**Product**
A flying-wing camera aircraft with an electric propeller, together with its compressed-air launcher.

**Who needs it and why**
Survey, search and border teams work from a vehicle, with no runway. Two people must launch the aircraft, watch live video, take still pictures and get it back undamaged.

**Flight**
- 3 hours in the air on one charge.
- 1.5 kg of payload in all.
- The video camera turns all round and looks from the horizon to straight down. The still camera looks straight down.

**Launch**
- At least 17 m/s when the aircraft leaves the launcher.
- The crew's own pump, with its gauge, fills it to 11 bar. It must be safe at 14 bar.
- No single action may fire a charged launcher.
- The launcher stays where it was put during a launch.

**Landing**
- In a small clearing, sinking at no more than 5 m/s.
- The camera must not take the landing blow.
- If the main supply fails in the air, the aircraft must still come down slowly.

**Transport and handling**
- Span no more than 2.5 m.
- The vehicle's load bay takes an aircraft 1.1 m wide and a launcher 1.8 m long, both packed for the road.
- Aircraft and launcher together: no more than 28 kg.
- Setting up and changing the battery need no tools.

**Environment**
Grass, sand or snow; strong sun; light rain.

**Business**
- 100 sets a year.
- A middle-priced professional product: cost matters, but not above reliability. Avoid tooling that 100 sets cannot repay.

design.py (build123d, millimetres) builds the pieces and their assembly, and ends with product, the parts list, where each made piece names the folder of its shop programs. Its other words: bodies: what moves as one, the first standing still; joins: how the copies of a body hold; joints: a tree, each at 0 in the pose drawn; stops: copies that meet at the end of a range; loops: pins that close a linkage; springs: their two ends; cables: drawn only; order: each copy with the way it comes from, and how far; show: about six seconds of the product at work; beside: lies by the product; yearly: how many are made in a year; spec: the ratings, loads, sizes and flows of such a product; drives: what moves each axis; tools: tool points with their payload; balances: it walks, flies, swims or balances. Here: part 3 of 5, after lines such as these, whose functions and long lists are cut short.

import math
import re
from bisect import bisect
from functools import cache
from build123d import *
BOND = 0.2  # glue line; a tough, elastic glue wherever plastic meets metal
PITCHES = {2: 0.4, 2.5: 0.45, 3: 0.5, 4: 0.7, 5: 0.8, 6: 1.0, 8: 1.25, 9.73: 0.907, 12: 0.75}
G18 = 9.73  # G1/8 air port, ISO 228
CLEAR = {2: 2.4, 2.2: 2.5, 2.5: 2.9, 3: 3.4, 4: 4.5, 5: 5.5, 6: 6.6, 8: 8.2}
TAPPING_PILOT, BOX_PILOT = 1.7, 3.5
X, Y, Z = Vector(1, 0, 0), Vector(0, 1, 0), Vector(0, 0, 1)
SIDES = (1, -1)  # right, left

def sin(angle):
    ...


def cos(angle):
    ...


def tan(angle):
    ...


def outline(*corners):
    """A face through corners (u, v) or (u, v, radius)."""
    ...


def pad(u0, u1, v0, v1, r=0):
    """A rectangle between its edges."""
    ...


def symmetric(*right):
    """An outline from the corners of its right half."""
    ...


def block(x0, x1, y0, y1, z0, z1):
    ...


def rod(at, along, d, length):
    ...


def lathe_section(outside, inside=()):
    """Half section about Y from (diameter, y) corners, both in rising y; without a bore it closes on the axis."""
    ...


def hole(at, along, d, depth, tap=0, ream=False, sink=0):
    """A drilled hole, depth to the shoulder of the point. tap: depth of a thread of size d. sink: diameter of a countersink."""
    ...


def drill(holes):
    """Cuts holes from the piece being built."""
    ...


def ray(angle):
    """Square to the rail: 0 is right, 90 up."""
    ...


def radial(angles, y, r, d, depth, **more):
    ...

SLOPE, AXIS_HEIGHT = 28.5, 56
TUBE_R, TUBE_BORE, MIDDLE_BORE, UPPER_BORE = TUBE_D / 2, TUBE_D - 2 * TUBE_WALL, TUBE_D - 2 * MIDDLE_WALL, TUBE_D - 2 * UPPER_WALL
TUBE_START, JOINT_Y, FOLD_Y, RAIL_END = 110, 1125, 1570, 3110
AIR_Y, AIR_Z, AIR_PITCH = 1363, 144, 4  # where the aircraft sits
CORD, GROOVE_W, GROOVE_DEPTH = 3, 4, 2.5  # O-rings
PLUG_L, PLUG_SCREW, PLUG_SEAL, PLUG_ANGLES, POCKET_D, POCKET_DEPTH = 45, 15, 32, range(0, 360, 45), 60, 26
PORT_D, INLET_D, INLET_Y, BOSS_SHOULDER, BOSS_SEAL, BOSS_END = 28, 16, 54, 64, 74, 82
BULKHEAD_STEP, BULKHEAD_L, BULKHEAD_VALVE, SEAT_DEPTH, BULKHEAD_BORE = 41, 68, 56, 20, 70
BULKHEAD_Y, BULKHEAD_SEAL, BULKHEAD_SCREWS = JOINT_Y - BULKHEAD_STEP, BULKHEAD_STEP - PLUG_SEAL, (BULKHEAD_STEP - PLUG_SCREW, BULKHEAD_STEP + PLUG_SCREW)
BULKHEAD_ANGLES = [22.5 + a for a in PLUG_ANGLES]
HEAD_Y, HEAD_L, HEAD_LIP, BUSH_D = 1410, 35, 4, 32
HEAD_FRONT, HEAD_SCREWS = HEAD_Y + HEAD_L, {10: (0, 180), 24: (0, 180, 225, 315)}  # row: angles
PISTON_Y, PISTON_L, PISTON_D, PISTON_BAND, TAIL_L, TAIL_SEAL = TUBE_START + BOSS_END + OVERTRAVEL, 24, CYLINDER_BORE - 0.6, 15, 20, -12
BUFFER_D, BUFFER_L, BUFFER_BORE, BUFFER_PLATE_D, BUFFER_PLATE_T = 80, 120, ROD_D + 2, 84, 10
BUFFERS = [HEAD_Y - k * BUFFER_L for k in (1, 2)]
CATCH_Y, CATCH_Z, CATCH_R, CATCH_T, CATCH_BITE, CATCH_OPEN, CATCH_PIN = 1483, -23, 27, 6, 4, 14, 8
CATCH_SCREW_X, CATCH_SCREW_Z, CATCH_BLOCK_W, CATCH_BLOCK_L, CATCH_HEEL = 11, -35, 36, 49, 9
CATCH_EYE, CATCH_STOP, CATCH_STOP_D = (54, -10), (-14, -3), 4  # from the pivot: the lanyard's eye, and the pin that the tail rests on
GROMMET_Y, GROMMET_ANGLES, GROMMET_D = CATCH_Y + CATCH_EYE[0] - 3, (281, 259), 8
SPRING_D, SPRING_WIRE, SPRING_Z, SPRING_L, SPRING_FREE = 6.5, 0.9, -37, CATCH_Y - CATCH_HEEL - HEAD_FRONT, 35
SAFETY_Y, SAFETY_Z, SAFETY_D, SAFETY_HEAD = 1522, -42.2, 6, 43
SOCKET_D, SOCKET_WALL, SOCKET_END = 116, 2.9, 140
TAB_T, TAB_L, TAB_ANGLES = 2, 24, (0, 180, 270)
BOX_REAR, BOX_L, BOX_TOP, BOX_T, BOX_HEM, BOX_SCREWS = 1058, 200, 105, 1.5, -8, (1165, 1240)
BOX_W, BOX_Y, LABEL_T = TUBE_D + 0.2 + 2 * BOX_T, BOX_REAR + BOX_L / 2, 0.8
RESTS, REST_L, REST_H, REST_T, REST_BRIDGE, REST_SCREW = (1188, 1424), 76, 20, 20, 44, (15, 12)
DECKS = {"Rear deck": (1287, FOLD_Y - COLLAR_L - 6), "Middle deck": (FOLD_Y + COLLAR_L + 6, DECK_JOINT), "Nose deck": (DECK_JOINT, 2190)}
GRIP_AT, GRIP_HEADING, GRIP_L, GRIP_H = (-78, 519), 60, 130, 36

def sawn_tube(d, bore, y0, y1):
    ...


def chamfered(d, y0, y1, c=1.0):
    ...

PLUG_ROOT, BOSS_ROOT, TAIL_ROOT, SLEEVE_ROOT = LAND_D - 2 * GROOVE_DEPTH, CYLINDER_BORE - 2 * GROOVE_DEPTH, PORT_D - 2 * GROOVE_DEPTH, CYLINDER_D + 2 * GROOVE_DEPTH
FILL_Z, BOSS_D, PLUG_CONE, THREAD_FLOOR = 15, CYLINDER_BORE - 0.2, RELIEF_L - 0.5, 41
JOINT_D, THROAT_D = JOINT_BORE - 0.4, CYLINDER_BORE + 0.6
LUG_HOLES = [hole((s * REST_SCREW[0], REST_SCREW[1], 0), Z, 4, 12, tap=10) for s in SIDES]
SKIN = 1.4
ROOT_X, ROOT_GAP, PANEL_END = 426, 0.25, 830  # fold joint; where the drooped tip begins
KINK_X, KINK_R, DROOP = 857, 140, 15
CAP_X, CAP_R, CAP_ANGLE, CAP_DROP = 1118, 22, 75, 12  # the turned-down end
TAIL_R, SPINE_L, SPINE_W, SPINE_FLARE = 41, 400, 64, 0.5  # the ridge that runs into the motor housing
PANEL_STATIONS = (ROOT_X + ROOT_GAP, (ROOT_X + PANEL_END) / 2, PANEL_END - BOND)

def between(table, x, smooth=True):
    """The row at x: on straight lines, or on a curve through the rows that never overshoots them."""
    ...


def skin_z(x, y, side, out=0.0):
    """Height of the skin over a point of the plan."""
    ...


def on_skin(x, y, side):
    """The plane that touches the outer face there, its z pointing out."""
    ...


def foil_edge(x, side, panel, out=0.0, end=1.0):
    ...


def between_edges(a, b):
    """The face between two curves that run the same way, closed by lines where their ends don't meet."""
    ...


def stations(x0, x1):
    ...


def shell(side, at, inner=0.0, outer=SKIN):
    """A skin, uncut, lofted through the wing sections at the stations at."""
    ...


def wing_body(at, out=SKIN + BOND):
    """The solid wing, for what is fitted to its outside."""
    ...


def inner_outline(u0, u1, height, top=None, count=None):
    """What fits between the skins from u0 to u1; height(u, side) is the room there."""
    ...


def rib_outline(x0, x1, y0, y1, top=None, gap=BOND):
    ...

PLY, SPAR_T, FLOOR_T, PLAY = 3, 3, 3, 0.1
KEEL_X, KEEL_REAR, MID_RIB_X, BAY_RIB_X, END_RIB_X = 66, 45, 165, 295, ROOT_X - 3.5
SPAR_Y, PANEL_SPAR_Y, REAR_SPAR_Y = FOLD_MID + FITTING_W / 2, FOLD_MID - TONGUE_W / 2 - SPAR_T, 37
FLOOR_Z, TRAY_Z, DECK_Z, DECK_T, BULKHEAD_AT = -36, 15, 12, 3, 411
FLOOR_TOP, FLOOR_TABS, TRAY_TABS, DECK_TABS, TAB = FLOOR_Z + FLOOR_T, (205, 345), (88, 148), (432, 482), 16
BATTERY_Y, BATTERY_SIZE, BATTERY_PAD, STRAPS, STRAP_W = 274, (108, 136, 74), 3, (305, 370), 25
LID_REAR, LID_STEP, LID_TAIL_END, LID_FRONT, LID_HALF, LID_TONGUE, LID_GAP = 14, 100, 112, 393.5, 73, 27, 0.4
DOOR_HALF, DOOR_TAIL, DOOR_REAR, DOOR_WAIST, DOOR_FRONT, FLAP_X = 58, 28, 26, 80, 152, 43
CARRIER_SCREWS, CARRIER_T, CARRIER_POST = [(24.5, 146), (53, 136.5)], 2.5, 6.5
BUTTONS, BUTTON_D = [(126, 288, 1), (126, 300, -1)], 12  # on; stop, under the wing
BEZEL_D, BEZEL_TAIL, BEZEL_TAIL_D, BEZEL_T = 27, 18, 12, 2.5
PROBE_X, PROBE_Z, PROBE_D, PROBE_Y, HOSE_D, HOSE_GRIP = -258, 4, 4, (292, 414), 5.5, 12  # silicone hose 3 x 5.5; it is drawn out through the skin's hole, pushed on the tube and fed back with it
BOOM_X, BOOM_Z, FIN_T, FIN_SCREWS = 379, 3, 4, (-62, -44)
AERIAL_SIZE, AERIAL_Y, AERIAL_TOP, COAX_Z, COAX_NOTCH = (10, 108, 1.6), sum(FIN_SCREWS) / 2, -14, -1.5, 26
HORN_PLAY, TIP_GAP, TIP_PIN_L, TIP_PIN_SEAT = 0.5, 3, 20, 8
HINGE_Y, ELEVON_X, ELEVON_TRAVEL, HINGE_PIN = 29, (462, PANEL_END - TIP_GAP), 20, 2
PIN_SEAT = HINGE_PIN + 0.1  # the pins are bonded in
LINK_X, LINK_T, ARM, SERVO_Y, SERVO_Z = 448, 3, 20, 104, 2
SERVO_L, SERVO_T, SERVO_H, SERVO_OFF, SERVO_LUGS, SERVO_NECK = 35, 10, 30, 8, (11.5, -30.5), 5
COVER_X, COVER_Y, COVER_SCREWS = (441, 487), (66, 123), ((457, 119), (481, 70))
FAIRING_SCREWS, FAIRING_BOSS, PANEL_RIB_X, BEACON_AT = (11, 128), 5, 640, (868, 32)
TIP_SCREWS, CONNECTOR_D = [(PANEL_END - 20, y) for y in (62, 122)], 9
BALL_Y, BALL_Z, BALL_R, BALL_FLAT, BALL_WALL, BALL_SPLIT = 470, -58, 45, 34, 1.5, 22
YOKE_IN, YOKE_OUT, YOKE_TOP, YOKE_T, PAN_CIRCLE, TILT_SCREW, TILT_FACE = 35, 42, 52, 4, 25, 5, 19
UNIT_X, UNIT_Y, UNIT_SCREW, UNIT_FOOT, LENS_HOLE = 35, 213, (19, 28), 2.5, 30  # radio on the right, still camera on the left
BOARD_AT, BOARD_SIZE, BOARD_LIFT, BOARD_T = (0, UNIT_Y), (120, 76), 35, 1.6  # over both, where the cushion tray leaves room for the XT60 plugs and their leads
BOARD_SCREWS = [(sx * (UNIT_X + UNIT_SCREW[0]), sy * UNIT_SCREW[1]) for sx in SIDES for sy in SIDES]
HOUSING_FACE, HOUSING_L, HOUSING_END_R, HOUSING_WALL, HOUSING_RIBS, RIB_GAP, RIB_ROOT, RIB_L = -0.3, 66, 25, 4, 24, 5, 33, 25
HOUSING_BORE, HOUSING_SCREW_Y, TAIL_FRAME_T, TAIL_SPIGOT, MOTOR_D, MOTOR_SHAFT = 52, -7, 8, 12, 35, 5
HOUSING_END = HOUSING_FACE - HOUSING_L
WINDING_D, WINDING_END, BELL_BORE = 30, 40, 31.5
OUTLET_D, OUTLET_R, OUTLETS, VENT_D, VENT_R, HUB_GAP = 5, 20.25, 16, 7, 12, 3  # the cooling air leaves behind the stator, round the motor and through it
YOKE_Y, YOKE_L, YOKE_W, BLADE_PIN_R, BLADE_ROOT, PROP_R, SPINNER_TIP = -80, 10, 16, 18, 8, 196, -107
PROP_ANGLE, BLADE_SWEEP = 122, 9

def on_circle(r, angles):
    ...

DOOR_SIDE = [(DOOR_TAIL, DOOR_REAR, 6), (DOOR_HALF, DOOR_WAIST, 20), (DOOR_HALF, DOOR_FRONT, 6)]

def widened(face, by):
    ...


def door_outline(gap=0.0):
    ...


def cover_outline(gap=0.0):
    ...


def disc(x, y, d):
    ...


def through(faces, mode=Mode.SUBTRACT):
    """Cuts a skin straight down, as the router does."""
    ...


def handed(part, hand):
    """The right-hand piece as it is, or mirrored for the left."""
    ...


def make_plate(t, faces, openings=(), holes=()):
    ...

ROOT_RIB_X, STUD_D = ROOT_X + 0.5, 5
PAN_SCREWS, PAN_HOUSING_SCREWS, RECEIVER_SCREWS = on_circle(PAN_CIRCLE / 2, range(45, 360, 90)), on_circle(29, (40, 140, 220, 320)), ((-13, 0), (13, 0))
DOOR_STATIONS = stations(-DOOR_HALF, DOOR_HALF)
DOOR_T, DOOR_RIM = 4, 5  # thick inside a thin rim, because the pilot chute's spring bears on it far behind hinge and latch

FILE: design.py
# ---------------------------------------------------------------- panels
def span_frame(x):
    """Carries the section at x along the span to its place on the drooped tip."""
    bend = KINK_R * tan(DROOP / 2)
    legs = [(KINK_X - bend - PANEL_END, 0), (math.radians(DROOP) * KINK_R, DROOP), ((CAP_X - KINK_X) / cos(DROOP) - bend, 0), (math.radians(CAP_ANGLE - DROOP) * CAP_R, CAP_ANGLE - DROOP), (1000, 0)]
    place, left = Pos(PANEL_END, 0, 0), x - PANEL_END
    for length, turn in legs:
        run = min(left, length)
        r = length / math.radians(turn) if turn else 0
        place *= Pos(0, 0, -r) * Rot(0, turn * run / length, 0) * Pos(0, 0, r) if turn else Pos(run, 0, 0)
        left -= run
    return place * Pos(-x, 0, 0)


TIP_END = round(KINK_X + (CAP_X - KINK_X) / cos(DROOP) + math.radians(CAP_ANGLE - DROOP) * CAP_R + CAP_DROP)
TIP_WALL, TIP_SPIGOT = 1.1, 30


def beacon_seat():
    x, y = BEACON_AT
    return span_frame(x) * Pos(x, y, skin_z(x, y, 1, SKIN)) * Rot(8, 0, 0)


def tip_frame(hand):
    """The tip is drawn lying flat; this droops it."""
    return Pos(hand * KINK_X, 0, 0) * Rot(0, hand * DROOP, 0)


@cache
def make_wing_tip(hand):
    """Its spigot slides in between the panel's spars, and two screws from below hold it; with the tip off, the elevon comes off too."""
    if hand < 0:
        return handed(make_wing_tip(1), hand)
    flat = tip_frame(1).inverse()

    def sections(x0, x1, count, out, end):
        return [flat * span_frame(x) * between_edges(foil_edge(x, 1, True, out, end), foil_edge(x, -1, True, out, end)) for x in (x0 + (x1 - x0) * k / count for k in range(count + 1))]

    with BuildPart() as tip:
        loft(sections(PANEL_END, TIP_END, 40, SKIN, 1))
        loft(sections(PANEL_END + 1.5, CAP_X, 36, SKIN - TIP_WALL, 0.98), mode=Mode.SUBTRACT)
        with BuildSketch(flat * Plane.YZ.offset(PANEL_END - TIP_SPIGOT).location):
            add(rib_outline(PANEL_END, PANEL_END, REAR_SPAR_Y + PLY + BOND, PANEL_SPAR_Y - BOND, gap=PLAY))
        extrude(amount=TIP_SPIGOT + 1)
        with BuildSketch(flat * Plane.YZ.offset(PANEL_END - TIP_SPIGOT - 1).location):
            add(inner_outline(REAR_SPAR_Y + PLY + 3, PANEL_SPAR_Y - 3, lambda y, s: skin_z(PANEL_END, y, s, -1.7)))
        extrude(amount=TIP_SPIGOT + 4, mode=Mode.SUBTRACT)
        for x, y in TIP_SCREWS:
            low, high = (skin_z(PANEL_END, y, s, -0.9) for s in (-1, 1))
            add(flat * rod((x, y, low), Z, 6, high - low))
            add(flat * rod((x, y, low - 2), Z, TAPPING_PILOT, 12), mode=Mode.SUBTRACT)
        pin, beacon = flat * Pos(PANEL_END, HINGE_Y, 0), flat * beacon_seat()
        add([pin * rod(X, X, 6, TIP_PIN_L - TIP_PIN_SEAT + 1.5), beacon * block(-14, 14, -5, 5, -4.6, -0.6)])
        add([pin * rod(-X, X, HINGE_PIN + 0.2, TIP_PIN_L - TIP_PIN_SEAT + 1.5), beacon * block(-12.1, 12.1, -3.1, 3.1, -3, 3), beacon * rod((0, 0, -2.8), Y, 2.6, 8)], mode=Mode.SUBTRACT)
    return tip.part


def make_beacon():
    with BuildPart() as beacon:
        Box(24, 6, 5)
        fillet(beacon.edges().filter_by(Axis.Y).group_by(Axis.Z)[-1], 2.4)
    return beacon.part


PEG, PEG_L = 6, 10
PEG_SCREW_X = ELEVON_X[0] + PEG_L / 2


def elevon_nose(x):
    return round(-skin_z(x, HINGE_Y, -1, SKIN), 1)


@cache
def make_elevon(hand):
    """About its hinge line."""
    if hand < 0:
        return handed(make_elevon(1), hand)
    with BuildPart() as elevon:
        for x in ELEVON_X:
            r = elevon_nose(x)
            with BuildSketch(Plane.YZ.offset(x)):
                with BuildLine():
                    lean = on_circle(r, [98])[0]
                    Polyline(lean, (-HINGE_Y, SKIN), (-HINGE_Y, -SKIN), (lean[0], -lean[1]))
                    ThreePointArc(lean, (r, 0), (lean[0], -lean[1]))
                make_face()
        loft()
        with BuildSketch(Plane.YZ.offset(ELEVON_X[0])):
            add(outline((-22, -1), (-4.5, -3.2), (-4.5, 3.2), (-22, 1)))
        extrude(amount=ELEVON_X[1] - ELEVON_X[0], mode=Mode.SUBTRACT)
        add([block(ELEVON_X[0], ELEVON_X[0] + PEG_L + 1, -PEG / 2 - PLAY, PEG / 2 + PLAY, -PEG / 2 - PLAY, PEG / 2 + PLAY), rod((ELEVON_X[1], 0, 0), -X, PIN_SEAT, TIP_PIN_SEAT),
             rod((PEG_SCREW_X, 0, 0), -Z, CLEAR[2.2], PEG)], mode=Mode.SUBTRACT)
    return elevon.part


def make_elevon_horn():
    """Its square peg is screwed into the elevon, and its hub runs on the root rib's pin."""
    inner, outer = ROOT_RIB_X + PLY + HORN_PLAY - LINK_X, ELEVON_X[0] - LINK_X
    with BuildPart() as horn:
        add(rod((inner, 0, 0), X, 7.5, outer - inner))
        add(block(outer, outer + PEG_L, -PEG / 2, PEG / 2, -PEG / 2, PEG / 2))
        with BuildSketch(Plane.YZ):
            add([symmetric((3.6, 0), (2.6, ARM)), disc(0, ARM, 5.6)])
        extrude(amount=LINK_T / 2, both=True)
        add([rod((inner, 0, 0), X, HINGE_PIN + 0.2, 10), rod((-3, 0, ARM), X, HINGE_PIN + 0.2, 6), rod((PEG_SCREW_X - LINK_X, 0, -PEG), Z, TAPPING_PILOT, 2 * PEG)], mode=Mode.SUBTRACT)
    return horn.part


ROD_L, CLEVIS_W = math.hypot(SERVO_Y - HINGE_Y, SERVO_Z), 7


def make_pushrod():
    with BuildPart() as pushrod:
        add(rod((0, 10, 0), Y, 2, ROD_L - 20))
        for y, way in ((0, 1), (ROD_L, -1)):
            with BuildSketch(Plane.YZ):
                add(pad(*sorted((y - 2.5 * way, y + 13 * way)), -2.5, 2.5, 2.4))
            extrude(amount=CLEVIS_W / 2, both=True)
            add([block(-LINK_T / 2 - 0.15, LINK_T / 2 + 0.15, y - 6, y + 6, -3, 3), rod((-5, y, 0), X, HINGE_PIN, 10)], mode=Mode.SUBTRACT)
    return pushrod.part


def make_servo_case():
    """The output stands on z = 0 and points up; the case is thin in y."""
    with BuildPart() as case:
        with BuildSketch(Plane.XY.offset(-SERVO_NECK)):
            add(pad(SERVO_OFF - SERVO_L, SERVO_OFF, -SERVO_T / 2, SERVO_T / 2, 1.5))
        extrude(amount=-SERVO_H)
        with BuildSketch(Plane.XZ):
            add(pad(SERVO_LUGS[1] - 3.5, SERVO_LUGS[0] + 3.5, -SERVO_NECK - SERVO_H / 2 - 4, -SERVO_NECK - SERVO_H / 2 + 4, 3))
            add([disc(x, -SERVO_NECK - SERVO_H / 2, CLEAR[2.2]) for x in SERVO_LUGS], mode=Mode.SUBTRACT)
        extrude(amount=1, both=True)
        add(rod((0, 0, -SERVO_NECK), -Z, 5.1, 8), mode=Mode.SUBTRACT)
    return case.part


def make_servo_output():
    with BuildPart() as output:
        with BuildSketch():
            add([disc(0, 0, 8), symmetric((3.5, 0), (2.6, ARM)), disc(0, ARM, 5.6)])
            add(disc(0, ARM, HINGE_PIN + 0.1), mode=Mode.SUBTRACT)
        extrude(amount=LINK_T / 2, both=True)
        add(rod((0, 0, 0), -Z, 5, SERVO_NECK + 8))
    return output.part


SERVO_SCREWS = [(LINK_X + SERVO_NECK + SERVO_H / 2, SERVO_Y + lug) for lug in SERVO_LUGS]


def cover_seats():
    return [on_skin(x, y, -1) for x, y in COVER_SCREWS]


@cache
def make_servo_frame(hand):
    """Bonded round the opening in the lower skin: a ledge and two bosses for the cover, and a post for the fairing's front screw."""
    if hand < 0:
        return handed(make_servo_frame(1), hand)
    top, post = -6, (LINK_X, FAIRING_SCREWS[1])
    with BuildPart() as frame:
        loft([Plane.YZ.offset(x) * rib_outline(x, x, COVER_Y[0] - 5, post[1] + 6, top) for x in (COVER_X[0] - 5, COVER_X[1] + 5)])
        through([cover_outline(2) - [disc(x, y, 8) for x, y in COVER_SCREWS]])
        add([rod(p.origin - p.z_dir * (SKIN + 1), -p.z_dir, 6, 6) for p in cover_seats()])
        add(rod((*post, top - 1), Z, 7, skin_z(post[0] + 3, post[1] - 3, 1, -BOND) - top + 1))
        add([*[rod(p.origin, -p.z_dir, TAPPING_PILOT, 12) for p in cover_seats()], rod((*post, 6), Z, TAPPING_PILOT, 20)], mode=Mode.SUBTRACT)
    return frame.part


@cache
def make_servo_cover(hand):
    """Carries the servo, which drops out with it."""
    if hand < 0:
        return handed(make_servo_cover(1), hand)
    (x, front), (_, rear), bed = *SERVO_SCREWS, SERVO_Z - SERVO_T / 2 - 0.3
    with BuildPart() as cover:
        add(shell(-1, PANEL_STATIONS))
        through([cover_outline(LID_GAP)], Mode.INTERSECT)
        with BuildSketch(Plane.YZ.offset(x)):
            add(outline(*[(y, skin_z(x, y, -1, SKIN / 2)) for y in (rear, (rear + front) / 2, front)], (front, bed), (rear, bed)))
        extrude(amount=2, both=True)
        add([rod((x, y, SERVO_Z - 1), -Z, 6, SERVO_Z - 1 - skin_z(x, y, -1, SKIN / 3)) for y in (rear, front)])
        add([*[rod((x, y, SERVO_Z), -Z, TAPPING_PILOT, 9.5) for y in (rear, front)], *[rod(p.origin + p.z_dir, -p.z_dir, CLEAR[2.2], 4) for p in cover_seats()]], mode=Mode.SUBTRACT)
    return cover.part


FAIRING_LINES = [(2, 5, 27), (18, 10, 33), (54, 12.5, 44), (90, 12.5, 39), (125, 9, 29), (150, 2.5, 21.5)]  # y, half width, crest
FAIRING_WALL, FAIRING_SEAT = 1.2, 22
FAIRING_HEEL, FAIRING_CREST = (2, 4), [(12, 29), (58, 35), (126, 29)]  # y, z: its raked back, and the flat that is taken off its top


def fairing_section(y, inset):
    half, crest = (v - inset for v in between([(0, *FAIRING_LINES[0][1:]), *FAIRING_LINES[1:]], y))
    arch = Edge.make_spline([(LINK_X + half * math.copysign(abs(cos(a)) ** 0.8, cos(a)), y, (crest + inset) * abs(sin(a)) ** 0.8 - inset * (a in (0, 180) or sin(a))) for a in range(0, 181, 15)])
    return Face(Wire([arch, Edge.make_line(arch @ 1, arch @ 0)]))


def above_crest(inset):
    """What lies over the fairing's flat crest and behind its raked back."""
    crest = Edge.make_three_point_arc(*[(y, z - inset) for y, z in FAIRING_CREST])
    corners = [crest @ 1, (FAIRING_CREST[-1][0], 60), (0, 60), (0, FAIRING_HEEL[1]), FAIRING_HEEL, crest @ 0]
    return Solid.extrude(Plane.YZ.offset(LINK_X - 20) * Face(Wire([crest, *[Edge.make_line(a, b) for a, b in zip(corners, corners[1:])]])), X * 40)

@cache
def make_servo_fairing(hand):
    """Covers the servo's arm, the pushrod and the horn."""
    if hand < 0:
        return handed(make_servo_fairing(1), hand)
    (rear, front), (y0, y1) = FAIRING_SCREWS, (FAIRING_LINES[0][0], FAIRING_LINES[-1][0])
    with BuildPart() as fairing:
        loft([fairing_section(y0 + (y1 - y0) * k / 12, 0) for k in range(13)])
        hollow = loft([fairing_section(rear + 4 + (front - rear - 8) * k / 10, FAIRING_WALL) for k in range(11)], mode=Mode.PRIVATE)
        add(hollow - above_crest(FAIRING_WALL), mode=Mode.SUBTRACT)
        add([above_crest(0), wing_body(PANEL_STATIONS, SKIN + 0.1)], mode=Mode.SUBTRACT)
        add(rod((LINK_X, rear, -4), Z, FAIRING_BOSS, 10) - shell(-1, PANEL_STATIONS, -0.05, 5))
        add([rod((LINK_X, rear, -4), Z, TAPPING_PILOT, 16), rod((LINK_X, front, 0), Z, CLEAR[2.2], 40), rod((LINK_X, front, FAIRING_SEAT), Z, 4.8, 20)], mode=Mode.SUBTRACT)
    return fairing.part


def spindle(x, z, radii):
    """Adds a body of revolution along y through (y, radius)."""
    axis = Axis((x, 0, z), Y)
    flank = Edge.make_spline([(x + r, y, z) for y, r in radii])
    revolve(between_edges(flank, Edge.make_line((x, radii[0][0], z), (x, radii[-1][0], z))).rotate(axis, -70), axis)


@cache
def make_fin_boom(hand):
    """Straddles the trailing edge; the fin's tab goes up into it, and the aerial's lead and plug lie in its bore."""
    if hand < 0:
        return handed(make_fin_boom(1), hand)
    with BuildPart() as boom:
        spindle(BOOM_X, BOOM_Z, [(-90, 2), (-70, 7.5), (-30, 10.5), (10, 10.5), (45, 9.5), (76, 7.5)])
        add(wing_body(stations(BOOM_X, BOOM_X)), mode=Mode.SUBTRACT)
        add([block(BOOM_X - 12, BOOM_X + 12, y, 80, *z) for y, z in ((28, (-12, 0)), (60, (0, 16)))], mode=Mode.SUBTRACT)  # blunt where it would run out to a feather edge
        add([block(BOOM_X - FIN_T / 2 - PLAY, BOOM_X + FIN_T / 2 + PLAY, -70.2, -35.8, -20, 8.2), rod((BOOM_X, -37, COAX_Z), Y, 4, COAX_NOTCH + 37)], mode=Mode.SUBTRACT)
        for y in FIN_SCREWS:
            add([rod((BOOM_X, y, BOOM_Z), X, CLEAR[2.2], 15), rod((BOOM_X + 3.5, y, BOOM_Z), X, 4.8, 15), rod((BOOM_X, y, BOOM_Z), -X, TAPPING_PILOT, 15)], mode=Mode.SUBTRACT)
    return boom.part


def make_probe_socket():
    with BuildPart() as socket:
        spindle(PROBE_X, PROBE_Z, [(298, 7), (320, 9), (345, 7), (376, 3.4)])
        add(wing_body(stations(PROBE_X, PROBE_X)), mode=Mode.SUBTRACT)
        add(rod((PROBE_X, 290, PROBE_Z), Y, PROBE_D + 0.2, 100), mode=Mode.SUBTRACT)
    return socket.part


def make_probe():  # its tail runs on into the wing, with the hose over it
    with BuildPart() as probe:
        sawn_tube(PROBE_D, PROBE_D - 1, *PROBE_Y)
    return probe.part


# ---------------------------------------------------------------- motor and propeller
HOUSING_SCREWS, MOTOR_SCREWS = [a + 180 / HOUSING_RIBS for a in range(45, 360, 90)], [ray(a) * 12.5 for a in range(0, 360, 90)]  # the set screws lie between the ribs
MOTOR_OUTLETS, MOTOR_VENTS = on_circle(OUTLET_R, [k * 360 / OUTLETS for k in range(OUTLETS)]), on_circle(VENT_R, range(45, 360, 90))
HOUSING_SCREW_L, DUCT_R, DUCT_HALF, DUCT_END = 10, MOTOR_D / 2 + 1.2, 7.8, -53
TAIL_ARM_X, TAIL_ARM_ROOT, TAIL_TAB_T, TAIL_TAB_L, TAIL_TAB_H, TAIL_SOLE_T = 42, 6, 3, 18, 28, 3.5  # the arms taper from their roots to the tabs
TAIL_ARM_Z = (23, -23), (-18.5, 16)  # at the root, and at the tab


def make_tail_frame():
    """Its spigot carries the motor housing, which four set screws hold from outside; its duct keeps the phase leads off the motor's bell.
    At launch the tail bears on the cradle's rear pads: a sole backs the skin there, and two arms carry the load on to tabs that are bonded to the keels."""
    front, wall, keel, top = HOUSING_FACE + TAIL_FRAME_T, 1.1, KEEL_X - BOND, TAIL_TAB_H / 2
    arm = [(TAIL_ARM_X, front), (keel, KEEL_REAR), (keel - TAIL_TAB_T, KEEL_REAR), (TAIL_ARM_X - TAIL_ARM_ROOT, front)]
    tab = [(keel - TAIL_TAB_T, -top), (keel - 1, -top), (keel, 2 - top), (keel, top), (keel - TAIL_TAB_T, top)]  # with a lead-in below
    sections = [Plane.XZ.offset(-y) * inner_outline(-52, 52, lambda x, s: skin_z(x, max(y, 0), s, -0.35), count=20) for y in (HOUSING_FACE, front, DOOR_REAR - BAY_FLANGE - BOND)]
    with BuildPart() as frame:
        with BuildSketch():
            add([outline(*[(s * x, y) for x, y in arm]) for s in SIDES])
        extrude(amount=TAIL_R, both=True)
        with BuildSketch(Plane.YZ):  # blunts their edges under the sloping skins
            add(outline(*[(y, z) for y, heights in zip((front, KEEL_REAR), TAIL_ARM_Z) for z in heights]))
        extrude(amount=KEEL_X, both=True, mode=Mode.INTERSECT)
        add([shell(side, DOOR_STATIONS, -BOND, 25) for side in SIDES], mode=Mode.SUBTRACT)
        with BuildSketch(Plane.XZ.offset(-KEEL_REAR)):
            add([outline(*[(s * x, z) for x, z in tab]) for s in SIDES])
        extrude(amount=-TAIL_TAB_L)
        loft(sections[:2])
        cone = loft(sections[1:], mode=Mode.PRIVATE)
        quarter = extrude(Plane.XZ * outline((0, 0), (60, -60), (-60, -60)), amount=DOOR_REAR, dir=Y, mode=Mode.PRIVATE)
        add((cone & quarter) - Pos(0, 0, TAIL_SOLE_T) * cone)
        revolve(lathe_section([*chamfered(HOUSING_BORE - 0.2, HOUSING_FACE - TAIL_SPIGOT, 0, 0.8)[:2], (HOUSING_BORE - 0.2, front)]), Axis.Y)
        add(rod(Y * front, -Y, 43, 2 * TAIL_SPIGOT), mode=Mode.SUBTRACT)
        for inner, outer, half, mode in ((DUCT_R, DUCT_R + 4.3, DUCT_HALF + wall, Mode.ADD), (DUCT_R + wall, DUCT_R + 5.6, DUCT_HALF, Mode.SUBTRACT)):
            with BuildSketch(Plane.XZ.offset(-front)):
                Circle(outer)
                Circle(inner, mode=Mode.SUBTRACT)
                add(pad(-half, half, 0, HOUSING_BORE), mode=Mode.INTERSECT)
            extrude(amount=front - DUCT_END, mode=mode)
        add([rod(ray(a) * (RIB_ROOT - HOUSING_SCREW_L) + Y * (HOUSING_FACE + HOUSING_SCREW_Y), ray(a), 4.2, HOUSING_SCREW_L) for a in HOUSING_SCREWS], mode=Mode.SUBTRACT)
    return frame.part


HOUSING = ([(2 * HOUSING_END_R - 2, -HOUSING_L), (2 * HOUSING_END_R, 1 - HOUSING_L), (2 * RIB_ROOT + 1, -RIB_L), (2 * TAIL_R - 1, -8), (2 * TAIL_R + 2, -2), (2 * TAIL_R + 2, 0)],
           [(10, -HOUSING_L), (10, HOUSING_WALL - HOUSING_L), (47, HOUSING_WALL - HOUSING_L), (47, -51), (HOUSING_BORE, -46), (HOUSING_BORE, -0.5), (HOUSING_BORE + 1, 0)])
HOUSING_HOLES = [*radial(HOUSING_SCREWS, HOUSING_SCREW_Y, RIB_ROOT + 0.5, 4, 11, tap=9.5), *[hole(p - Y * HOUSING_L, Y, CLEAR[3], HOUSING_WALL + 1, sink=6.9) for p in MOTOR_SCREWS],
                 *[hole((x, -HOUSING_L, z), Y, d, HOUSING_WALL + 0.5) for d, places in ((OUTLET_D, MOTOR_OUTLETS), (VENT_D, MOTOR_VENTS)) for x, z in places]]  # 470 mm2 of outlets


def make_motor_housing():
    """The motor hangs on its rear wall. The air from the body runs along the whole motor and through its windings, and leaves by that wall; the ribs shed the rest of the heat."""
    with BuildPart() as housing:
        revolve(lathe_section(*HOUSING), Axis.Y)
        with BuildSketch(Plane.XZ):
            with PolarLocations(RIB_ROOT + 10, HOUSING_RIBS, start_angle=180 / HOUSING_RIBS):
                SlotOverall(20, RIB_GAP)
        extrude(amount=RIB_L, mode=Mode.SUBTRACT)
        drill(HOUSING_HOLES)
    return housing.part


MOTOR_FACE, SHAFT_OUT, SHAFT_FLAT = HOUSING_END + HOUSING_WALL, 14, 2


def make_stator(d, length, bore, screws, thread, deep):
    """The fixed half of a bought motor, with its face on z = 0 and its body above."""
    with BuildPart() as stator:
        revolve(Plane.XZ * pad(bore / 2, d / 2, 0, length), Axis.Z)
        add([rod((x, y, 0), Z, thread, deep) for x, y in screws], mode=Mode.SUBTRACT)
    return stator.part


def make_motor_stator():
    """Its wound core stands inside the bell, and the cooling air runs along the core's slots."""
    with BuildPart() as stator:
        add(make_stator(MOTOR_D, 10, MOTOR_SHAFT + 0.06, MOTOR_THREADS, 3, 6))
        revolve(Plane.XZ * pad(MOTOR_SHAFT / 2 + 0.03, WINDING_D / 2, 10, WINDING_END), Axis.Z)
        add([rod((x, y, 0), Z, VENT_D, WINDING_END) for x, y in MOTOR_VENTS], mode=Mode.SUBTRACT)
    return stator.part


def make_motor_rotor():
    with BuildPart() as rotor:
        revolve(Plane.XZ * lathe_section([(MOTOR_SHAFT, -SHAFT_OUT), (MOTOR_SHAFT, WINDING_END + 1), (BELL_BORE, WINDING_END + 1), (BELL_BORE, 10.3), (MOTOR_D, 10.3), (MOTOR_D, 44), (MOTOR_D - 10, 48)]), Axis.Z)
        add([block(SHAFT_FLAT, 5, -5, 5, -SHAFT_OUT, -6), *[rod((x, y, WINDING_END), Z, VENT_D, 8) for x, y in MOTOR_VENTS]], mode=Mode.SUBTRACT)
    return rotor.part


HUB_FRONT, HUB_SPIGOT, SET_SCREW_Y, DRIVE_PIN, DRIVE_PIN_X = HOUSING_END - 0.7, 9, -73.7, 3, -8.5
HUB_FLANGE = HOUSING_END - HUB_GAP  # the cooling air leaves between it and the housing
HUB = ([(HUB_SPIGOT - 1.05, YOKE_Y - YOKE_L - 2), (HUB_SPIGOT - 0.05, YOKE_Y - YOKE_L - 1.5), (HUB_SPIGOT - 0.05, YOKE_Y), (24, YOKE_Y), (37, HUB_FLANGE - 2), (46, HUB_FLANGE - 2), (46, HUB_FLANGE),
        (14, HUB_FLANGE), (14, HUB_FRONT - 0.5), (13, HUB_FRONT)], ())
HUB_HOLES = [hole(Y * HUB_FRONT, -Y, MOTOR_SHAFT + 0.02, 10.5, ream=True), hole(Y * (YOKE_Y - YOKE_L - 2), Y, 4, 10.5, tap=9), hole((18.5, SET_SCREW_Y, 0), -X, 4, 19.6, tap=18.5),
             hole((DRIVE_PIN_X, YOKE_Y, 0), Y, DRIVE_PIN, 5.5, ream=True)]


def make_hub():
    with BuildPart() as hub:
        revolve(lathe_section(*HUB), Axis.Y)
        drill(HUB_HOLES)
    return hub.part


YOKE_HOLES = [hole((0, 0, 0), -Y, HUB_SPIGOT, YOKE_L + 2, ream=True), hole((DRIVE_PIN_X, 0, 0), -Y, DRIVE_PIN + 0.1, 4),
              *[hole((s * BLADE_PIN_R, -YOKE_L / 2, YOKE_W / 2), -Z, 3.1, YOKE_W + 1) for s in SIDES]]
BLADE_GAP, BLADE_BOSS, BLADE_HEEL, BLADE_FOLD = BLADE_ROOT + 0.4, 4.5, 5.5, 90


def make_blade_yoke():  # for blades with 8 mm roots on 3 mm pins
    end = BLADE_PIN_R + 5
    with BuildPart() as yoke:
        with BuildSketch(Plane.XZ):
            add(pad(-end, end, -YOKE_W / 2, YOKE_W / 2, 2))
            add([pad(*sorted((s * (BLADE_PIN_R - BLADE_HEEL), s * 2 * end)), -BLADE_GAP / 2, BLADE_GAP / 2, 1.5) for s in SIDES], mode=Mode.SUBTRACT)
        extrude(amount=YOKE_L)
        drill(YOKE_HOLES)
    return yoke.part


SPINNER_L, SPINNER_SEAT = YOKE_Y - YOKE_L - SPINNER_TIP, 12
SPINNER = [(9.5, -SPINNER_L), (24, -2), (24, 0)], [(7.5, -SPINNER_L), (7.5, -SPINNER_SEAT), (CLEAR[4], -SPINNER_SEAT), (CLEAR[4], -2.5), (HUB_SPIGOT + 0.1, -2.5), (HUB_SPIGOT + 0.1, 0)]

BLADE_LINES = [(0, 6.5, 6, 30), (10, 7.5, 5.5, 32), (44, 29, 4, 30), (80, 28, 3.2, 21), (130, 19, 2.4, 15), (PROP_R - BLADE_PIN_R, 6, 1.4, 11)]  # from the pin: chord, thickness, twist


def make_blade():
    def section(x):
        chord, thick, twist = between(BLADE_LINES, x)
        camber = min(x / 44, 1) * thick / 3
        back, face = (Edge.make_spline([(x, s * thick / 2 * sin(a) * (1 - 0.25 * cos(a)) + camber * sin(a) ** 2, chord / 2 * cos(a)) for a in range(0, 181, 30)], parameters=list(range(7))) for s in SIDES)
        return between_edges(back, face).rotate(Axis.X, twist)

    with BuildPart() as blade:
        loft([section(2.5 + (BLADE_LINES[-1][0] - 2.5) * k / 22) for k in range(23)])
        add(rod((0, 0, -BLADE_ROOT / 2), Z, 2 * BLADE_BOSS, BLADE_ROOT))
        with BuildSketch():  # two heels, which meet the yoke when spread and when folded
            add([outline((0, 0), (0, BLADE_BOSS), (-BLADE_HEEL, BLADE_BOSS), (-BLADE_BOSS, 0)), outline((0, 0), (0, -BLADE_BOSS), (BLADE_BOSS, -BLADE_HEEL), (BLADE_BOSS, 0))])
        extrude(amount=BLADE_ROOT / 2 - 1.6, both=True)
        add(rod((0, 0, -BLADE_ROOT), Z, 3.2, 2 * BLADE_ROOT), mode=Mode.SUBTRACT)
    return blade.part


# ---------------------------------------------------------------- camera head, about the ball's centre
PAN_STATOR, PAN_ROTOR, PAN_BORE, TILT_D, TILT_STATOR = 8, 10, 13, 28, 8
TILT_SCREWS, BEARING_SIZE, BEARING_GLUE = [(-TILT_SCREW, 0), (TILT_SCREW, 0)], (8, 16, 5), 0.05  # 688
CAMERA_BACK, CAMERA_SCREW, WINDOW_AT, WINDOW_D = -36, 9, 38, 34
CAP_BOSS, CAP_SCREW_Y, CAP_SCREW_Z = 37, 16, 39
PAN_BEARING, PAN_BEARING_Z, PAN_TOP = (40, 52, 7), YOKE_TOP + 1, DECK_Z - BALL_Z  # 6808


def make_torque_rotor(d, gap, length, journal, bore, screws, thread):
    """The turning half of a gimbal motor, above its stator, with its face at z = gap + length."""
    with BuildPart() as rotor:
        revolve(Plane.XZ * lathe_section([(journal, 2), (journal, gap + 0.3), (d, gap + 0.3), (d, gap + length)], [(bore, 2), (bore, gap + length)]), Axis.Z)
        add([rod((x, y, gap + length), -Z, thread, 6) for x, y in screws], mode=Mode.SUBTRACT)
    return rotor.part


def make_slip_ring():
    with BuildPart() as capsule:
        revolve(Plane.XZ * lathe_section([(12.4, -17), (12.4, 0), (18, 0), (18, 2)], [(5.1, -17), (5.1, -5), (0, -5), (0, 2)]), Axis.Z)
    return capsule.part


def make_pan_housing():
    """Holds the bearing that takes the head's 4 N m at launch off the pan motor."""
    _, seat, width = PAN_BEARING
    shoulder = PAN_BEARING_Z + width
    with BuildPart() as housing:
        revolve(Plane.XZ * lathe_section([(seat + 5, PAN_BEARING_Z), (seat + 5, PAN_TOP)], [(seat + 1, PAN_BEARING_Z), (seat + BEARING_GLUE, PAN_BEARING_Z + 0.5), (seat + BEARING_GLUE, shoulder),
                                                                                      (seat - 3, shoulder), (seat - 3, PAN_TOP)]), Axis.Z)
        add([rod((x, y, shoulder), Z, 7, PAN_TOP - shoulder) for x, y in PAN_HOUSING_SCREWS])
        add([block(-seat, 0, -3, 3, PAN_TOP - 7, PAN_TOP), *[rod((x, y, PAN_TOP), -Z, TAPPING_PILOT, 8.5) for x, y in PAN_HOUSING_SCREWS]], mode=Mode.SUBTRACT)
    return housing.part


def make_camera_yoke():
    bore, _, width = PAN_BEARING
    with BuildPart() as yoke:
        with BuildSketch(Plane.YZ.offset(YOKE_IN)):
            add([symmetric((14, 0), (11, YOKE_TOP)), disc(0, 0, 28)])
        extrude(amount=YOKE_OUT - YOKE_IN)
        mirror(about=Plane.YZ)
        with BuildSketch(Plane.XY.offset(YOKE_TOP)):
            add([pad(-YOKE_IN, YOKE_IN, -11, 11), disc(0, 0, bore + 3)])
            add([disc(0, 0, SLIP_SHAFT + 0.2), *[disc(x, y, CLEAR[3]) for x, y in PAN_SCREWS]], mode=Mode.SUBTRACT)
        extrude(amount=-YOKE_T)
        add([rod((-YOKE_IN, 0, 0), -X, 10, 10), *[rod((YOKE_IN, u, v), X, CLEAR[2.5], 10) for u, v in TILT_STATOR_SCREWS]], mode=Mode.SUBTRACT)
        with BuildSketch(Plane.XZ):  # the leads lie in this groove
            add(pad(-2 * YOKE_OUT, 2 * YOKE_OUT, LEAD_END, 2 * YOKE_TOP))
            add(symmetric((YOKE_OUT - 3.5, 0), (YOKE_OUT - 3.5, YOKE_TOP - 2.5, 6)), mode=Mode.SUBTRACT)
        extrude(amount=1.5, both=True, mode=Mode.SUBTRACT)
        add(block(YOKE_IN, YOKE_OUT, -1.5, 1.5, LEAD_END - 2, LEAD_END + 7), mode=Mode.SUBTRACT)
        top = PAN_BEARING_Z + width
        revolve(Plane.XZ * lathe_section([(bore + 3, YOKE_TOP), (bore + 3, PAN_BEARING_Z), (bore - BEARING_GLUE, PAN_BEARING_Z), *chamfered(bore - BEARING_GLUE, 0, top, 0.5)[2:]],
                                         [(bore - 4, YOKE_TOP), (bore - 4, top)]), Axis.Z)
    return yoke.part


TILT_STATOR_SCREWS, SLIP_SHAFT, LEAD_END = on_circle(9.5, (30, 150, 270)), 5, 9
TILT_AXLE = [(14, -YOKE_OUT - 1.5), (14, -YOKE_OUT), (9.9, -YOKE_OUT), (9.9, -BALL_FLAT), (7.99, -BALL_FLAT), (7.99, 4.5 - BALL_FLAT), (7, 5 - BALL_FLAT)], [(5, -YOKE_OUT - 1.5), (5, 5 - BALL_FLAT)]


def ball(inset):
    """A sphere with two flat cheeks."""
    r, flat = BALL_R - inset, BALL_FLAT - inset
    rim = math.sqrt(r * r - flat * flat)
    return Solid.revolve(between_edges(Edge.make_three_point_arc((-flat, 0, rim), (0, 0, r), (flat, 0, rim)), Edge.make_line((-flat, 0, 0), (flat, 0, 0))), 360, Axis.X)


def make_camera_ball():
    _, seat, width = BEARING_SIZE
    with BuildPart() as housing:
        add(ball(0) - ball(BALL_WALL))
        add(ball(BALL_WALL / 2) & block(-BALL_R, BALL_R, -BALL_R, CAMERA_BACK, -BALL_R, BALL_R))
        add([ball(BALL_WALL / 2) & block(-4, 4, CAP_SCREW_Y - 5, BALL_R, *sorted((s * CAP_BOSS, s * BALL_R))) for s in SIDES])
        add([rod((TILT_FACE - 2, 0, 0), X, TILT_D + 4.5, BALL_FLAT - TILT_FACE + 1), rod((1 - BALL_FLAT, 0, 0), X, seat + 5, width + 0.5)])
        add([rod((TILT_FACE, 0, 0), X, TILT_D + 1.5, 20), rod((-BALL_FLAT, 0, 0), X, seat + BEARING_GLUE, width), rod((-BALL_FLAT, 0, 0), X, seat - 2, 10),
             *[rod((0, u, v), X, CLEAR[2.5], 20) for u, v in TILT_SCREWS], rod((0, 0, 0), X, 4, 20), block(-BALL_R, BALL_R, BALL_SPLIT, BALL_R, -BALL_R, BALL_R),
             *[f for s in SIDES for f in (rod((0, CAMERA_BACK, s * CAMERA_SCREW), -Y, CLEAR[3], 20), rod((0, CAMERA_BACK - 4, s * CAMERA_SCREW), -Y, 6.4, 20),
                                            rod((0, CAP_SCREW_Y, 0), Z * s, CLEAR[2.2], BALL_R), rod((0, CAP_SCREW_Y, s * CAP_SCREW_Z), Z * s, 4.8, 10))]], mode=Mode.SUBTRACT)
    return housing.part


def make_ball_cap():
    lip = math.sqrt((BALL_R - BALL_WALL) ** 2 - BALL_SPLIT ** 2) - PLAY
    with BuildPart() as cap:
        add(ball(0) & block(-BALL_R, BALL_R, BALL_SPLIT, WINDOW_AT + 2, -BALL_R, BALL_R))
        add(ball(BALL_WALL) & block(-BALL_R, BALL_R, 0, WINDOW_AT - 1.5, -BALL_R, BALL_R), mode=Mode.SUBTRACT)
        with BuildSketch(Plane.XZ.offset(3 - BALL_SPLIT)):
            Circle(lip)
            Circle(lip - 1.8, mode=Mode.SUBTRACT)
            Rectangle(2 * BALL_FLAT - 10, 2 * BALL_R, mode=Mode.INTERSECT)
        extrude(amount=-4.5)
        add([block(-4.3, 4.3, 0, BALL_SPLIT, *sorted((s * (CAP_BOSS - 6), s * BALL_R))) for s in SIDES], mode=Mode.SUBTRACT)
        add([block(-3, 3, CAP_SCREW_Y - 4, BALL_SPLIT + 3, *sorted((s * (CAP_BOSS - 6), s * (CAP_BOSS - PLAY)))) for s in SIDES])
        add([rod(Y * WINDOW_AT, Y, WINDOW_D + 0.6, 5), rod(Y * BALL_SPLIT, Y, WINDOW_D - 4, 20), rod((0, CAP_SCREW_Y, -BALL_R), Z, TAPPING_PILOT, 2 * BALL_R)], mode=Mode.SUBTRACT)
    return cap.part


CAMERA_SCREWS = [(0, s * CAMERA_SCREW) for s in SIDES]


def make_unit(width, length, height, screws=(), lens=None, threads=()):
    """A bought box on z = 0, with sunk holes for M3 screws from above, or M3 threads in its underside; lens: (diameter, from z, to z)."""
    with BuildPart() as unit:
        with BuildSketch():
            RectangleRounded(width, length, 3)
        extrude(amount=height)
        if lens:
            add(rod((0, 0, lens[1]), Z, lens[0], lens[2] - lens[1]))
        holes = [rod((x, y, z), Z, d, height) for x, y in screws for d, z in ((3.2, 0), (6.2, UNIT_FOOT))] + [rod((x, y, 0), Z, 3, 7) for x, y in threads]
        if holes:
            add(holes, mode=Mode.SUBTRACT)
    return unit.part


PILOT_SIZE, NIPPLE_AT, NIPPLE_L = (40, 40, 14), (-7, 10), 8


def make_autopilot(feet):  # with a nipple for the air probe's hose
    with BuildPart() as pilot:
        add(make_unit(*PILOT_SIZE, threads=feet))
        add(rod((NIPPLE_AT[0], PILOT_SIZE[1] / 2, NIPPLE_AT[1]), Y, PROBE_D, NIPPLE_L))
    return pilot.part


def make_button_bezel():
    """A teardrop round the on button, with a flat seat for its flange."""
    x, y, _ = BUTTONS[0]
    spot, at, lean = on_skin(x, y, 1), stations(x - BEZEL_D, x + BEZEL_D), math.degrees(math.asin((BEZEL_D - BEZEL_TAIL_D) / 2 / BEZEL_TAIL))
    flank = symmetric(*[(d / 2 * cos(lean), v - d / 2 * sin(lean)) for d, v in ((BEZEL_TAIL_D, -BEZEL_TAIL), (BEZEL_D, 0))])
    with BuildPart() as bezel:
        with BuildSketch(spot.offset(BEZEL_T + PLAY)):
            add([disc(0, 0, BEZEL_D), disc(0, -BEZEL_TAIL, BEZEL_TAIL_D), flank])
            Circle(BUTTON_D / 2 + PLAY, mode=Mode.SUBTRACT)
        extrude(amount=-BEZEL_T - SKIN)
        add(shell(1, at, -1, SKIN + PLAY), mode=Mode.SUBTRACT)
    return bezel.part


def make_button():
    with BuildPart() as button:
        revolve(Plane.XZ * lathe_section([(BUTTON_D, -16), (BUTTON_D, 0), (19, 0), (17, 1.5), (11, 1.5), (10, 3)]), Axis.Z)
    return button.part


def make_button_nut():
    with BuildPart() as nut:
        with BuildSketch():
            RegularPolygon(7.5, 6, major_radius=False)
            Circle(BUTTON_D / 2, mode=Mode.SUBTRACT)
        extrude(amount=3)
    return nut.part


BAY_WALL, BAY_FLANGE, BAY_NOTCH = 1.5, 5, (20, 132)  # the latch has the front corner on the right


def bay_outline(out):
    x, y = BAY_NOTCH
    return widened(outline(*DOOR_SIDE[:2], (DOOR_HALF, y, 4), (x, y, 4), (x, DOOR_FRONT, 4), *[(-u, v, r) for u, v, r in reversed(DOOR_SIDE)]), out)


def make_parachute():
    with BuildPart() as pack:
        with BuildSketch(Plane.XY.offset(TRAY_Z - 2)):
            add(bay_outline(-PLAY))
        extrude(amount=-64)
        add(shell(-1, DOOR_STATIONS, SKIN - DOOR_T - PLAY, 25), mode=Mode.SUBTRACT)
    return pack.part


def make_parachute_bay():
    """A smooth wall round the door, from its flange on the lower skin up to the tray: 0.64 litres."""
    x, y = BAY_NOTCH
    with BuildPart() as bay:
        with BuildSketch(Plane.XY.offset(TRAY_Z - BOND)):
            add(bay_outline(BAY_WALL))
            add(bay_outline(0), mode=Mode.SUBTRACT)
        extrude(amount=-66)
        add(shell(-1, DOOR_STATIONS, -BOND - BAY_WALL / 2, 25), mode=Mode.SUBTRACT)
        add(block(x - 1, DOOR_HALF, y - 5, DOOR_FRONT - 4, -60, 0) & Pos(0, 0, DOOR_T - SKIN) * shell(-1, DOOR_STATIONS, -4.5, 25), mode=Mode.SUBTRACT)
        ring = extrude(Pos(0, 0, -60) * (door_outline(-BAY_FLANGE) - door_outline(PLAY)), amount=60, dir=Z, mode=Mode.PRIVATE)
        add(ring & shell(-1, DOOR_STATIONS, -BOND - BAY_WALL, -BOND))
        add([rod((*p, TRAY_Z - BOND), -Z, 7, 10) for p in CARRIER_SCREWS])
        add([rod((*p, TRAY_Z), -Z, TAPPING_PILOT, 11) for p in CARRIER_SCREWS], mode=Mode.SUBTRACT)
    return bay.part


STRAP_T = 1.2


def make_strap():
    width, _, height = BATTERY_SIZE
    top = FLOOR_TOP + BATTERY_PAD + height
    with BuildPart() as strap:
        with BuildSketch(Plane.XZ):
            add(pad(-width / 2 - STRAP_T, width / 2 + STRAP_T, FLOOR_Z - STRAP_T, top + STRAP_T, STRAP_T))
            add(pad(-width / 2, width / 2, FLOOR_Z, top), mode=Mode.SUBTRACT)
        extrude(amount=STRAP_W / 2, both=True)
    return strap.part


def make_battery_pad():
    return make_plate(BATTERY_PAD, pad(-8, 8, -62, 62, 3))


def make_standoff():
    with BuildPart() as standoff:
        with BuildSketch():
            RegularPolygon(2.5, 6, major_radius=False)
        extrude(amount=BOARD_LIFT)
        add(rod((0, 0, 0), -Z, 3, 6))
        add(rod(Z * BOARD_LIFT, -Z, 3, 8), mode=Mode.SUBTRACT)
    return standoff.part


def make_power_board():
    width, length = BOARD_SIZE
    return make_plate(BOARD_T, pad(-width / 2, width / 2, -length / 2, length / 2, 2), [disc(x, y, 3.2) for x, y in BOARD_SCREWS])


# ================================================================ pieces and their places
RAIL = Rot(SLOPE, 0, 0) * Pos(0, 0, AXIS_HEIGHT)
AIR = RAIL * Pos(0, AIR_Y, AIR_Z) * Rot(AIR_PITCH, 0, 0)
BALL = AIR * Pos(0, BALL_Y, BALL_Z)
PROP = AIR * Rot(0, -PROP_ANGLE, 0)
HAND = {1: "right", -1: "left"}
PIECES, COPIES = {}, {}

ALU, HARD_ALU, SHEET, STEEL, STAINLESS, ACETAL = "aluminium 6061-T6", "aluminium 7075-T6", "aluminium 5052-H32", "alloy steel 42CrMo4", "stainless steel 304", "acetal (POM)"
DRAB, GREY, BRIGHT, BLACK = "#8d8e7f paint", "#d0d4d7 paint", "aluminium", "black plastic"


def made(name, material, finish, body, *places, **more):
    PIECES.setdefault(name, {"folder": name.lower().replace(" ", "_"), "material": material, "finish": finish, **more})
    COPIES.setdefault(name, []).extend((body, place) for place in places)


def bought(name, what, body, *places, **more):
    PIECES.setdefault(name, {"bought": what, **more})
    COPIES.setdefault(name, []).extend((body, place) for place in places)


def seat(at, up):
    return Plane(origin=at, z_dir=up).location


def along(y):
    return RAIL * Pos(0, y, 0)


def on_axis(y):
    return RAIL * seat(Y * y, Y)


def round_tube(angles, y, r):
    return [RAIL * seat(ray(a) * r + Y * y, ray(a)) for a in angles]


def in_rail_plane(y, z, t):
    """For a plate drawn along the rail and up, centred across it."""
    return RAIL * Plane(origin=(-t / 2, y, z), x_dir=Y, z_dir=X).location


def under_rail(y):
    return RAIL * Plane(origin=(REST_T / 2, y, -TUBE_R), x_dir=Y, z_dir=-X).location


def rib_place(x, hand):
    return AIR * Plane.YZ.offset(x if hand > 0 else -x - PLY).location


def spar_place(y, t, hand=1):
    return AIR * Plane(origin=(0, y + t * (hand > 0), 0), x_dir=X * hand, z_dir=-Y * hand).location


def handed_seat(plane, hand):
    return AIR * Plane(*[Vector(hand * v.X, v.Y, v.Z) for v in (plane.origin, plane.x_dir, plane.z_dir)]).location


def tapped(points, d, depth, z=0, way=1):
    return [{"male": False, "d": d, "pitch": PITCHES.get(d, 0.5), "from": [x, y, z], "to": [x, y, z + way * depth]} for x, y in points]


def threaded(d, start, end):
    return [{"male": True, "d": d, "pitch": PITCHES[d], "from": list(start), "to": list(end)}]


# Screws in tapped metal go in with thread lock, dowels with retaining compound, and the G1/8 valves with sealant.

# ---------------------------------------------------------------- lower rail half
LOW, UP = "lower rail", "upper rail"
made("Lower tube", ALU, DRAB, LOW, RAIL)
made("Middle tube", ALU, DRAB, LOW, RAIL)
made("Lower collar", ALU, DRAB, LOW, along(FOLD_Y))
made("Cylinder", ALU, BRIGHT, LOW, RAIL)
made("Rear plug", ALU, BRIGHT, LOW, along(TUBE_START))
made("Reservoir bulkhead", ALU, BRIGHT, LOW, along(BULKHEAD_Y))
made("Front head", ALU, BRIGHT, LOW, along(HEAD_Y))
made("Rod bush", ACETAL, "white plastic", LOW, along(HEAD_Y))
bought("Buffer", f"cellular polyurethane buffer {BUFFER_D} x {BUFFER_L}, bore {BUFFER_BORE}, 1050 J, 28 kN", LOW, *[on_axis(y) for y in BUFFERS], material="polyurethane foam", finish="yellow foam", grams=280)
made("Buffer plate", "PA12", BLACK, LOW, on_axis(BUFFERS[-1] - BUFFER_PLATE_T))
bought("Plug seal", f"ORING {PLUG_ROOT:.0f}x{CORD}", LOW, on_axis(TUBE_START + PLUG_SEAL), on_axis(BULKHEAD_Y + BULKHEAD_SEAL))
bought("Cylinder seal", f"ORING {SLEEVE_ROOT - 2 * CORD:g}x{CORD}", LOW, on_axis(BULKHEAD_Y + BULKHEAD_SEAL))
bought("Boss seal", f"ORING {BOSS_ROOT:g}x{CORD}", LOW, on_axis(TUBE_START + BOSS_SEAL))
bought("Plug screw", "ISO7380 M6x16", LOW, *[round_tube([a], TUBE_START + PLUG_SCREW, TUBE_R if a == 90 else SOCKET_D / 2 + TAB_T * (a in TAB_ANGLES))[0] for a in PLUG_ANGLES])
bought("Bulkhead screw", "ISO7380 M6x12", LOW, *[p for y in BULKHEAD_SCREWS for p in round_tube(BULKHEAD_ANGLES, BULKHEAD_Y + y, TUBE_R)])
bought("Head screw", "ISO7380 M6x16", LOW, *[p for y, angles in HEAD_SCREWS.items() for p in round_tube(angles, HEAD_Y + y, TUBE_R)])
# the pump with its gauge is a unit of its own and is left out
bought("Filling valve", "air filling and venting valve, elbow, G1/8, 16 bar", LOW, along(TUBE_START) * Pos(0, POCKET_DEPTH, FILL_Z), material="brass", finish="nickel", grams=70, threads=threaded(G18, (0, 0, 0), (0, 8, 0)))
bought("Relief valve", "relief valve G1/8, 14 bar", LOW, *round_tube([90], BULKHEAD_Y + BULKHEAD_VALVE, JOINT_D / 2), material="brass", finish="brass", grams=40,
       threads=threaded(G18, (0, 0, 0), (0, 0, -7)))
made("Foot", SHEET, DRAB, LOW, RAIL * Pos(0, 0, -AXIS_HEIGHT))
made("Foot socket", ALU, DRAB, LOW, RAIL)
made("Eye tab", STAINLESS, "stainless steel", LOW, *[RAIL * Plane(origin=ray(a) * SOCKET_D / 2 + Y * (TUBE_START + PLUG_SCREW), x_dir=Y, z_dir=ray(a)).location for a in TAB_ANGLES])
made("Valve box", SHEET, DRAB, LOW, RAIL * Pos(0, BOX_Y, BOX_TOP) * Rot(0, 180, 0))
made("Label plate", SHEET, "#4a4038 paint", LOW, RAIL * Pos(0, BOX_Y, BOX_TOP))
bought("Box screw", "TAPPING 4.2x9.5", LOW, *[p for y in BOX_SCREWS for p in round_tube((0, 180), y, BOX_W / 2)])
made("Strap lug", ALU, DRAB, LOW, *[under_rail(y) for y in RESTS])
bought("Lug screw", "ISO7380 M4x8", LOW, *[under_rail(y) * seat(h["at"], -Z) for y in RESTS for h in LUG_HOLES])
bought("Grommet", "polished stainless rope eyelet, bore 4, for a hole of 8", LOW, *round_tube(GROMMET_ANGLES, GROMMET_Y, TUBE_R), material="stainless steel", finish="stainless steel")
made("Catch block", ALU, BRIGHT, LOW, along(HEAD_FRONT))
bought("Catch block screw", "ISO4762 M5x60", LOW, *[RAIL * seat((s * CATCH_SCREW_X, HEAD_FRONT + CATCH_BLOCK_L, CATCH_SCREW_Z), Y) for s in SIDES])

bought("Catch pin", f"ISO2338 {CATCH_PIN}x{CATCH_BLOCK_W}", LOW, RAIL * seat((-CATCH_BLOCK_W / 2, CATCH_Y, CATCH_Z), X))
bought("Catch stop", f"ISO2338 {CATCH_STOP_D}x{CATCH_BLOCK_W}", LOW, RAIL * seat((-CATCH_BLOCK_W / 2, CATCH_Y + CATCH_STOP[0], CATCH_Z + CATCH_STOP[1]), X))
made("Catch spring", STAINLESS, "stainless steel", LOW, RAIL * seat((0, HEAD_FRONT, SPRING_Z), Y))
made("Catch", STEEL, "blackened steel", "catch", in_rail_plane(CATCH_Y, CATCH_Z, CATCH_T))  # tooth and pivot greased
bought("Safety pin", "quick-release pin 6 x 85", "safety pin", RAIL * Pos(-SAFETY_HEAD, SAFETY_Y, SAFETY_Z) * Rot(0, 0, 90), material="stainless steel", finish="stainless steel")
made("Grip", "ASA", BLACK, LOW, Pos(*GRIP_AT) * Rot(0, 0, GRIP_HEADING - 90))
for deck in DECKS:
    for hand in SIDES:
        made(f"{deck} {HAND[hand]}", "PA12", DRAB, LOW if DECKS[deck][0] < FOLD_Y else UP, RAIL)

# ---------------------------------------------------------------- pusher
made("Piston", ALU, BRIGHT, "pusher", along(PISTON_Y))
made("Piston band", ACETAL, "white plastic", "pusher", along(PISTON_Y + (PISTON_L - PISTON_BAND) / 2))
made("Seal collar", ALU, BRIGHT, "pusher", along(PISTON_Y))
bought("Piston seal", f"ORING {TAIL_ROOT - 0.5:g}x{CORD}", "pusher", on_axis(PISTON_Y + TAIL_SEAL))
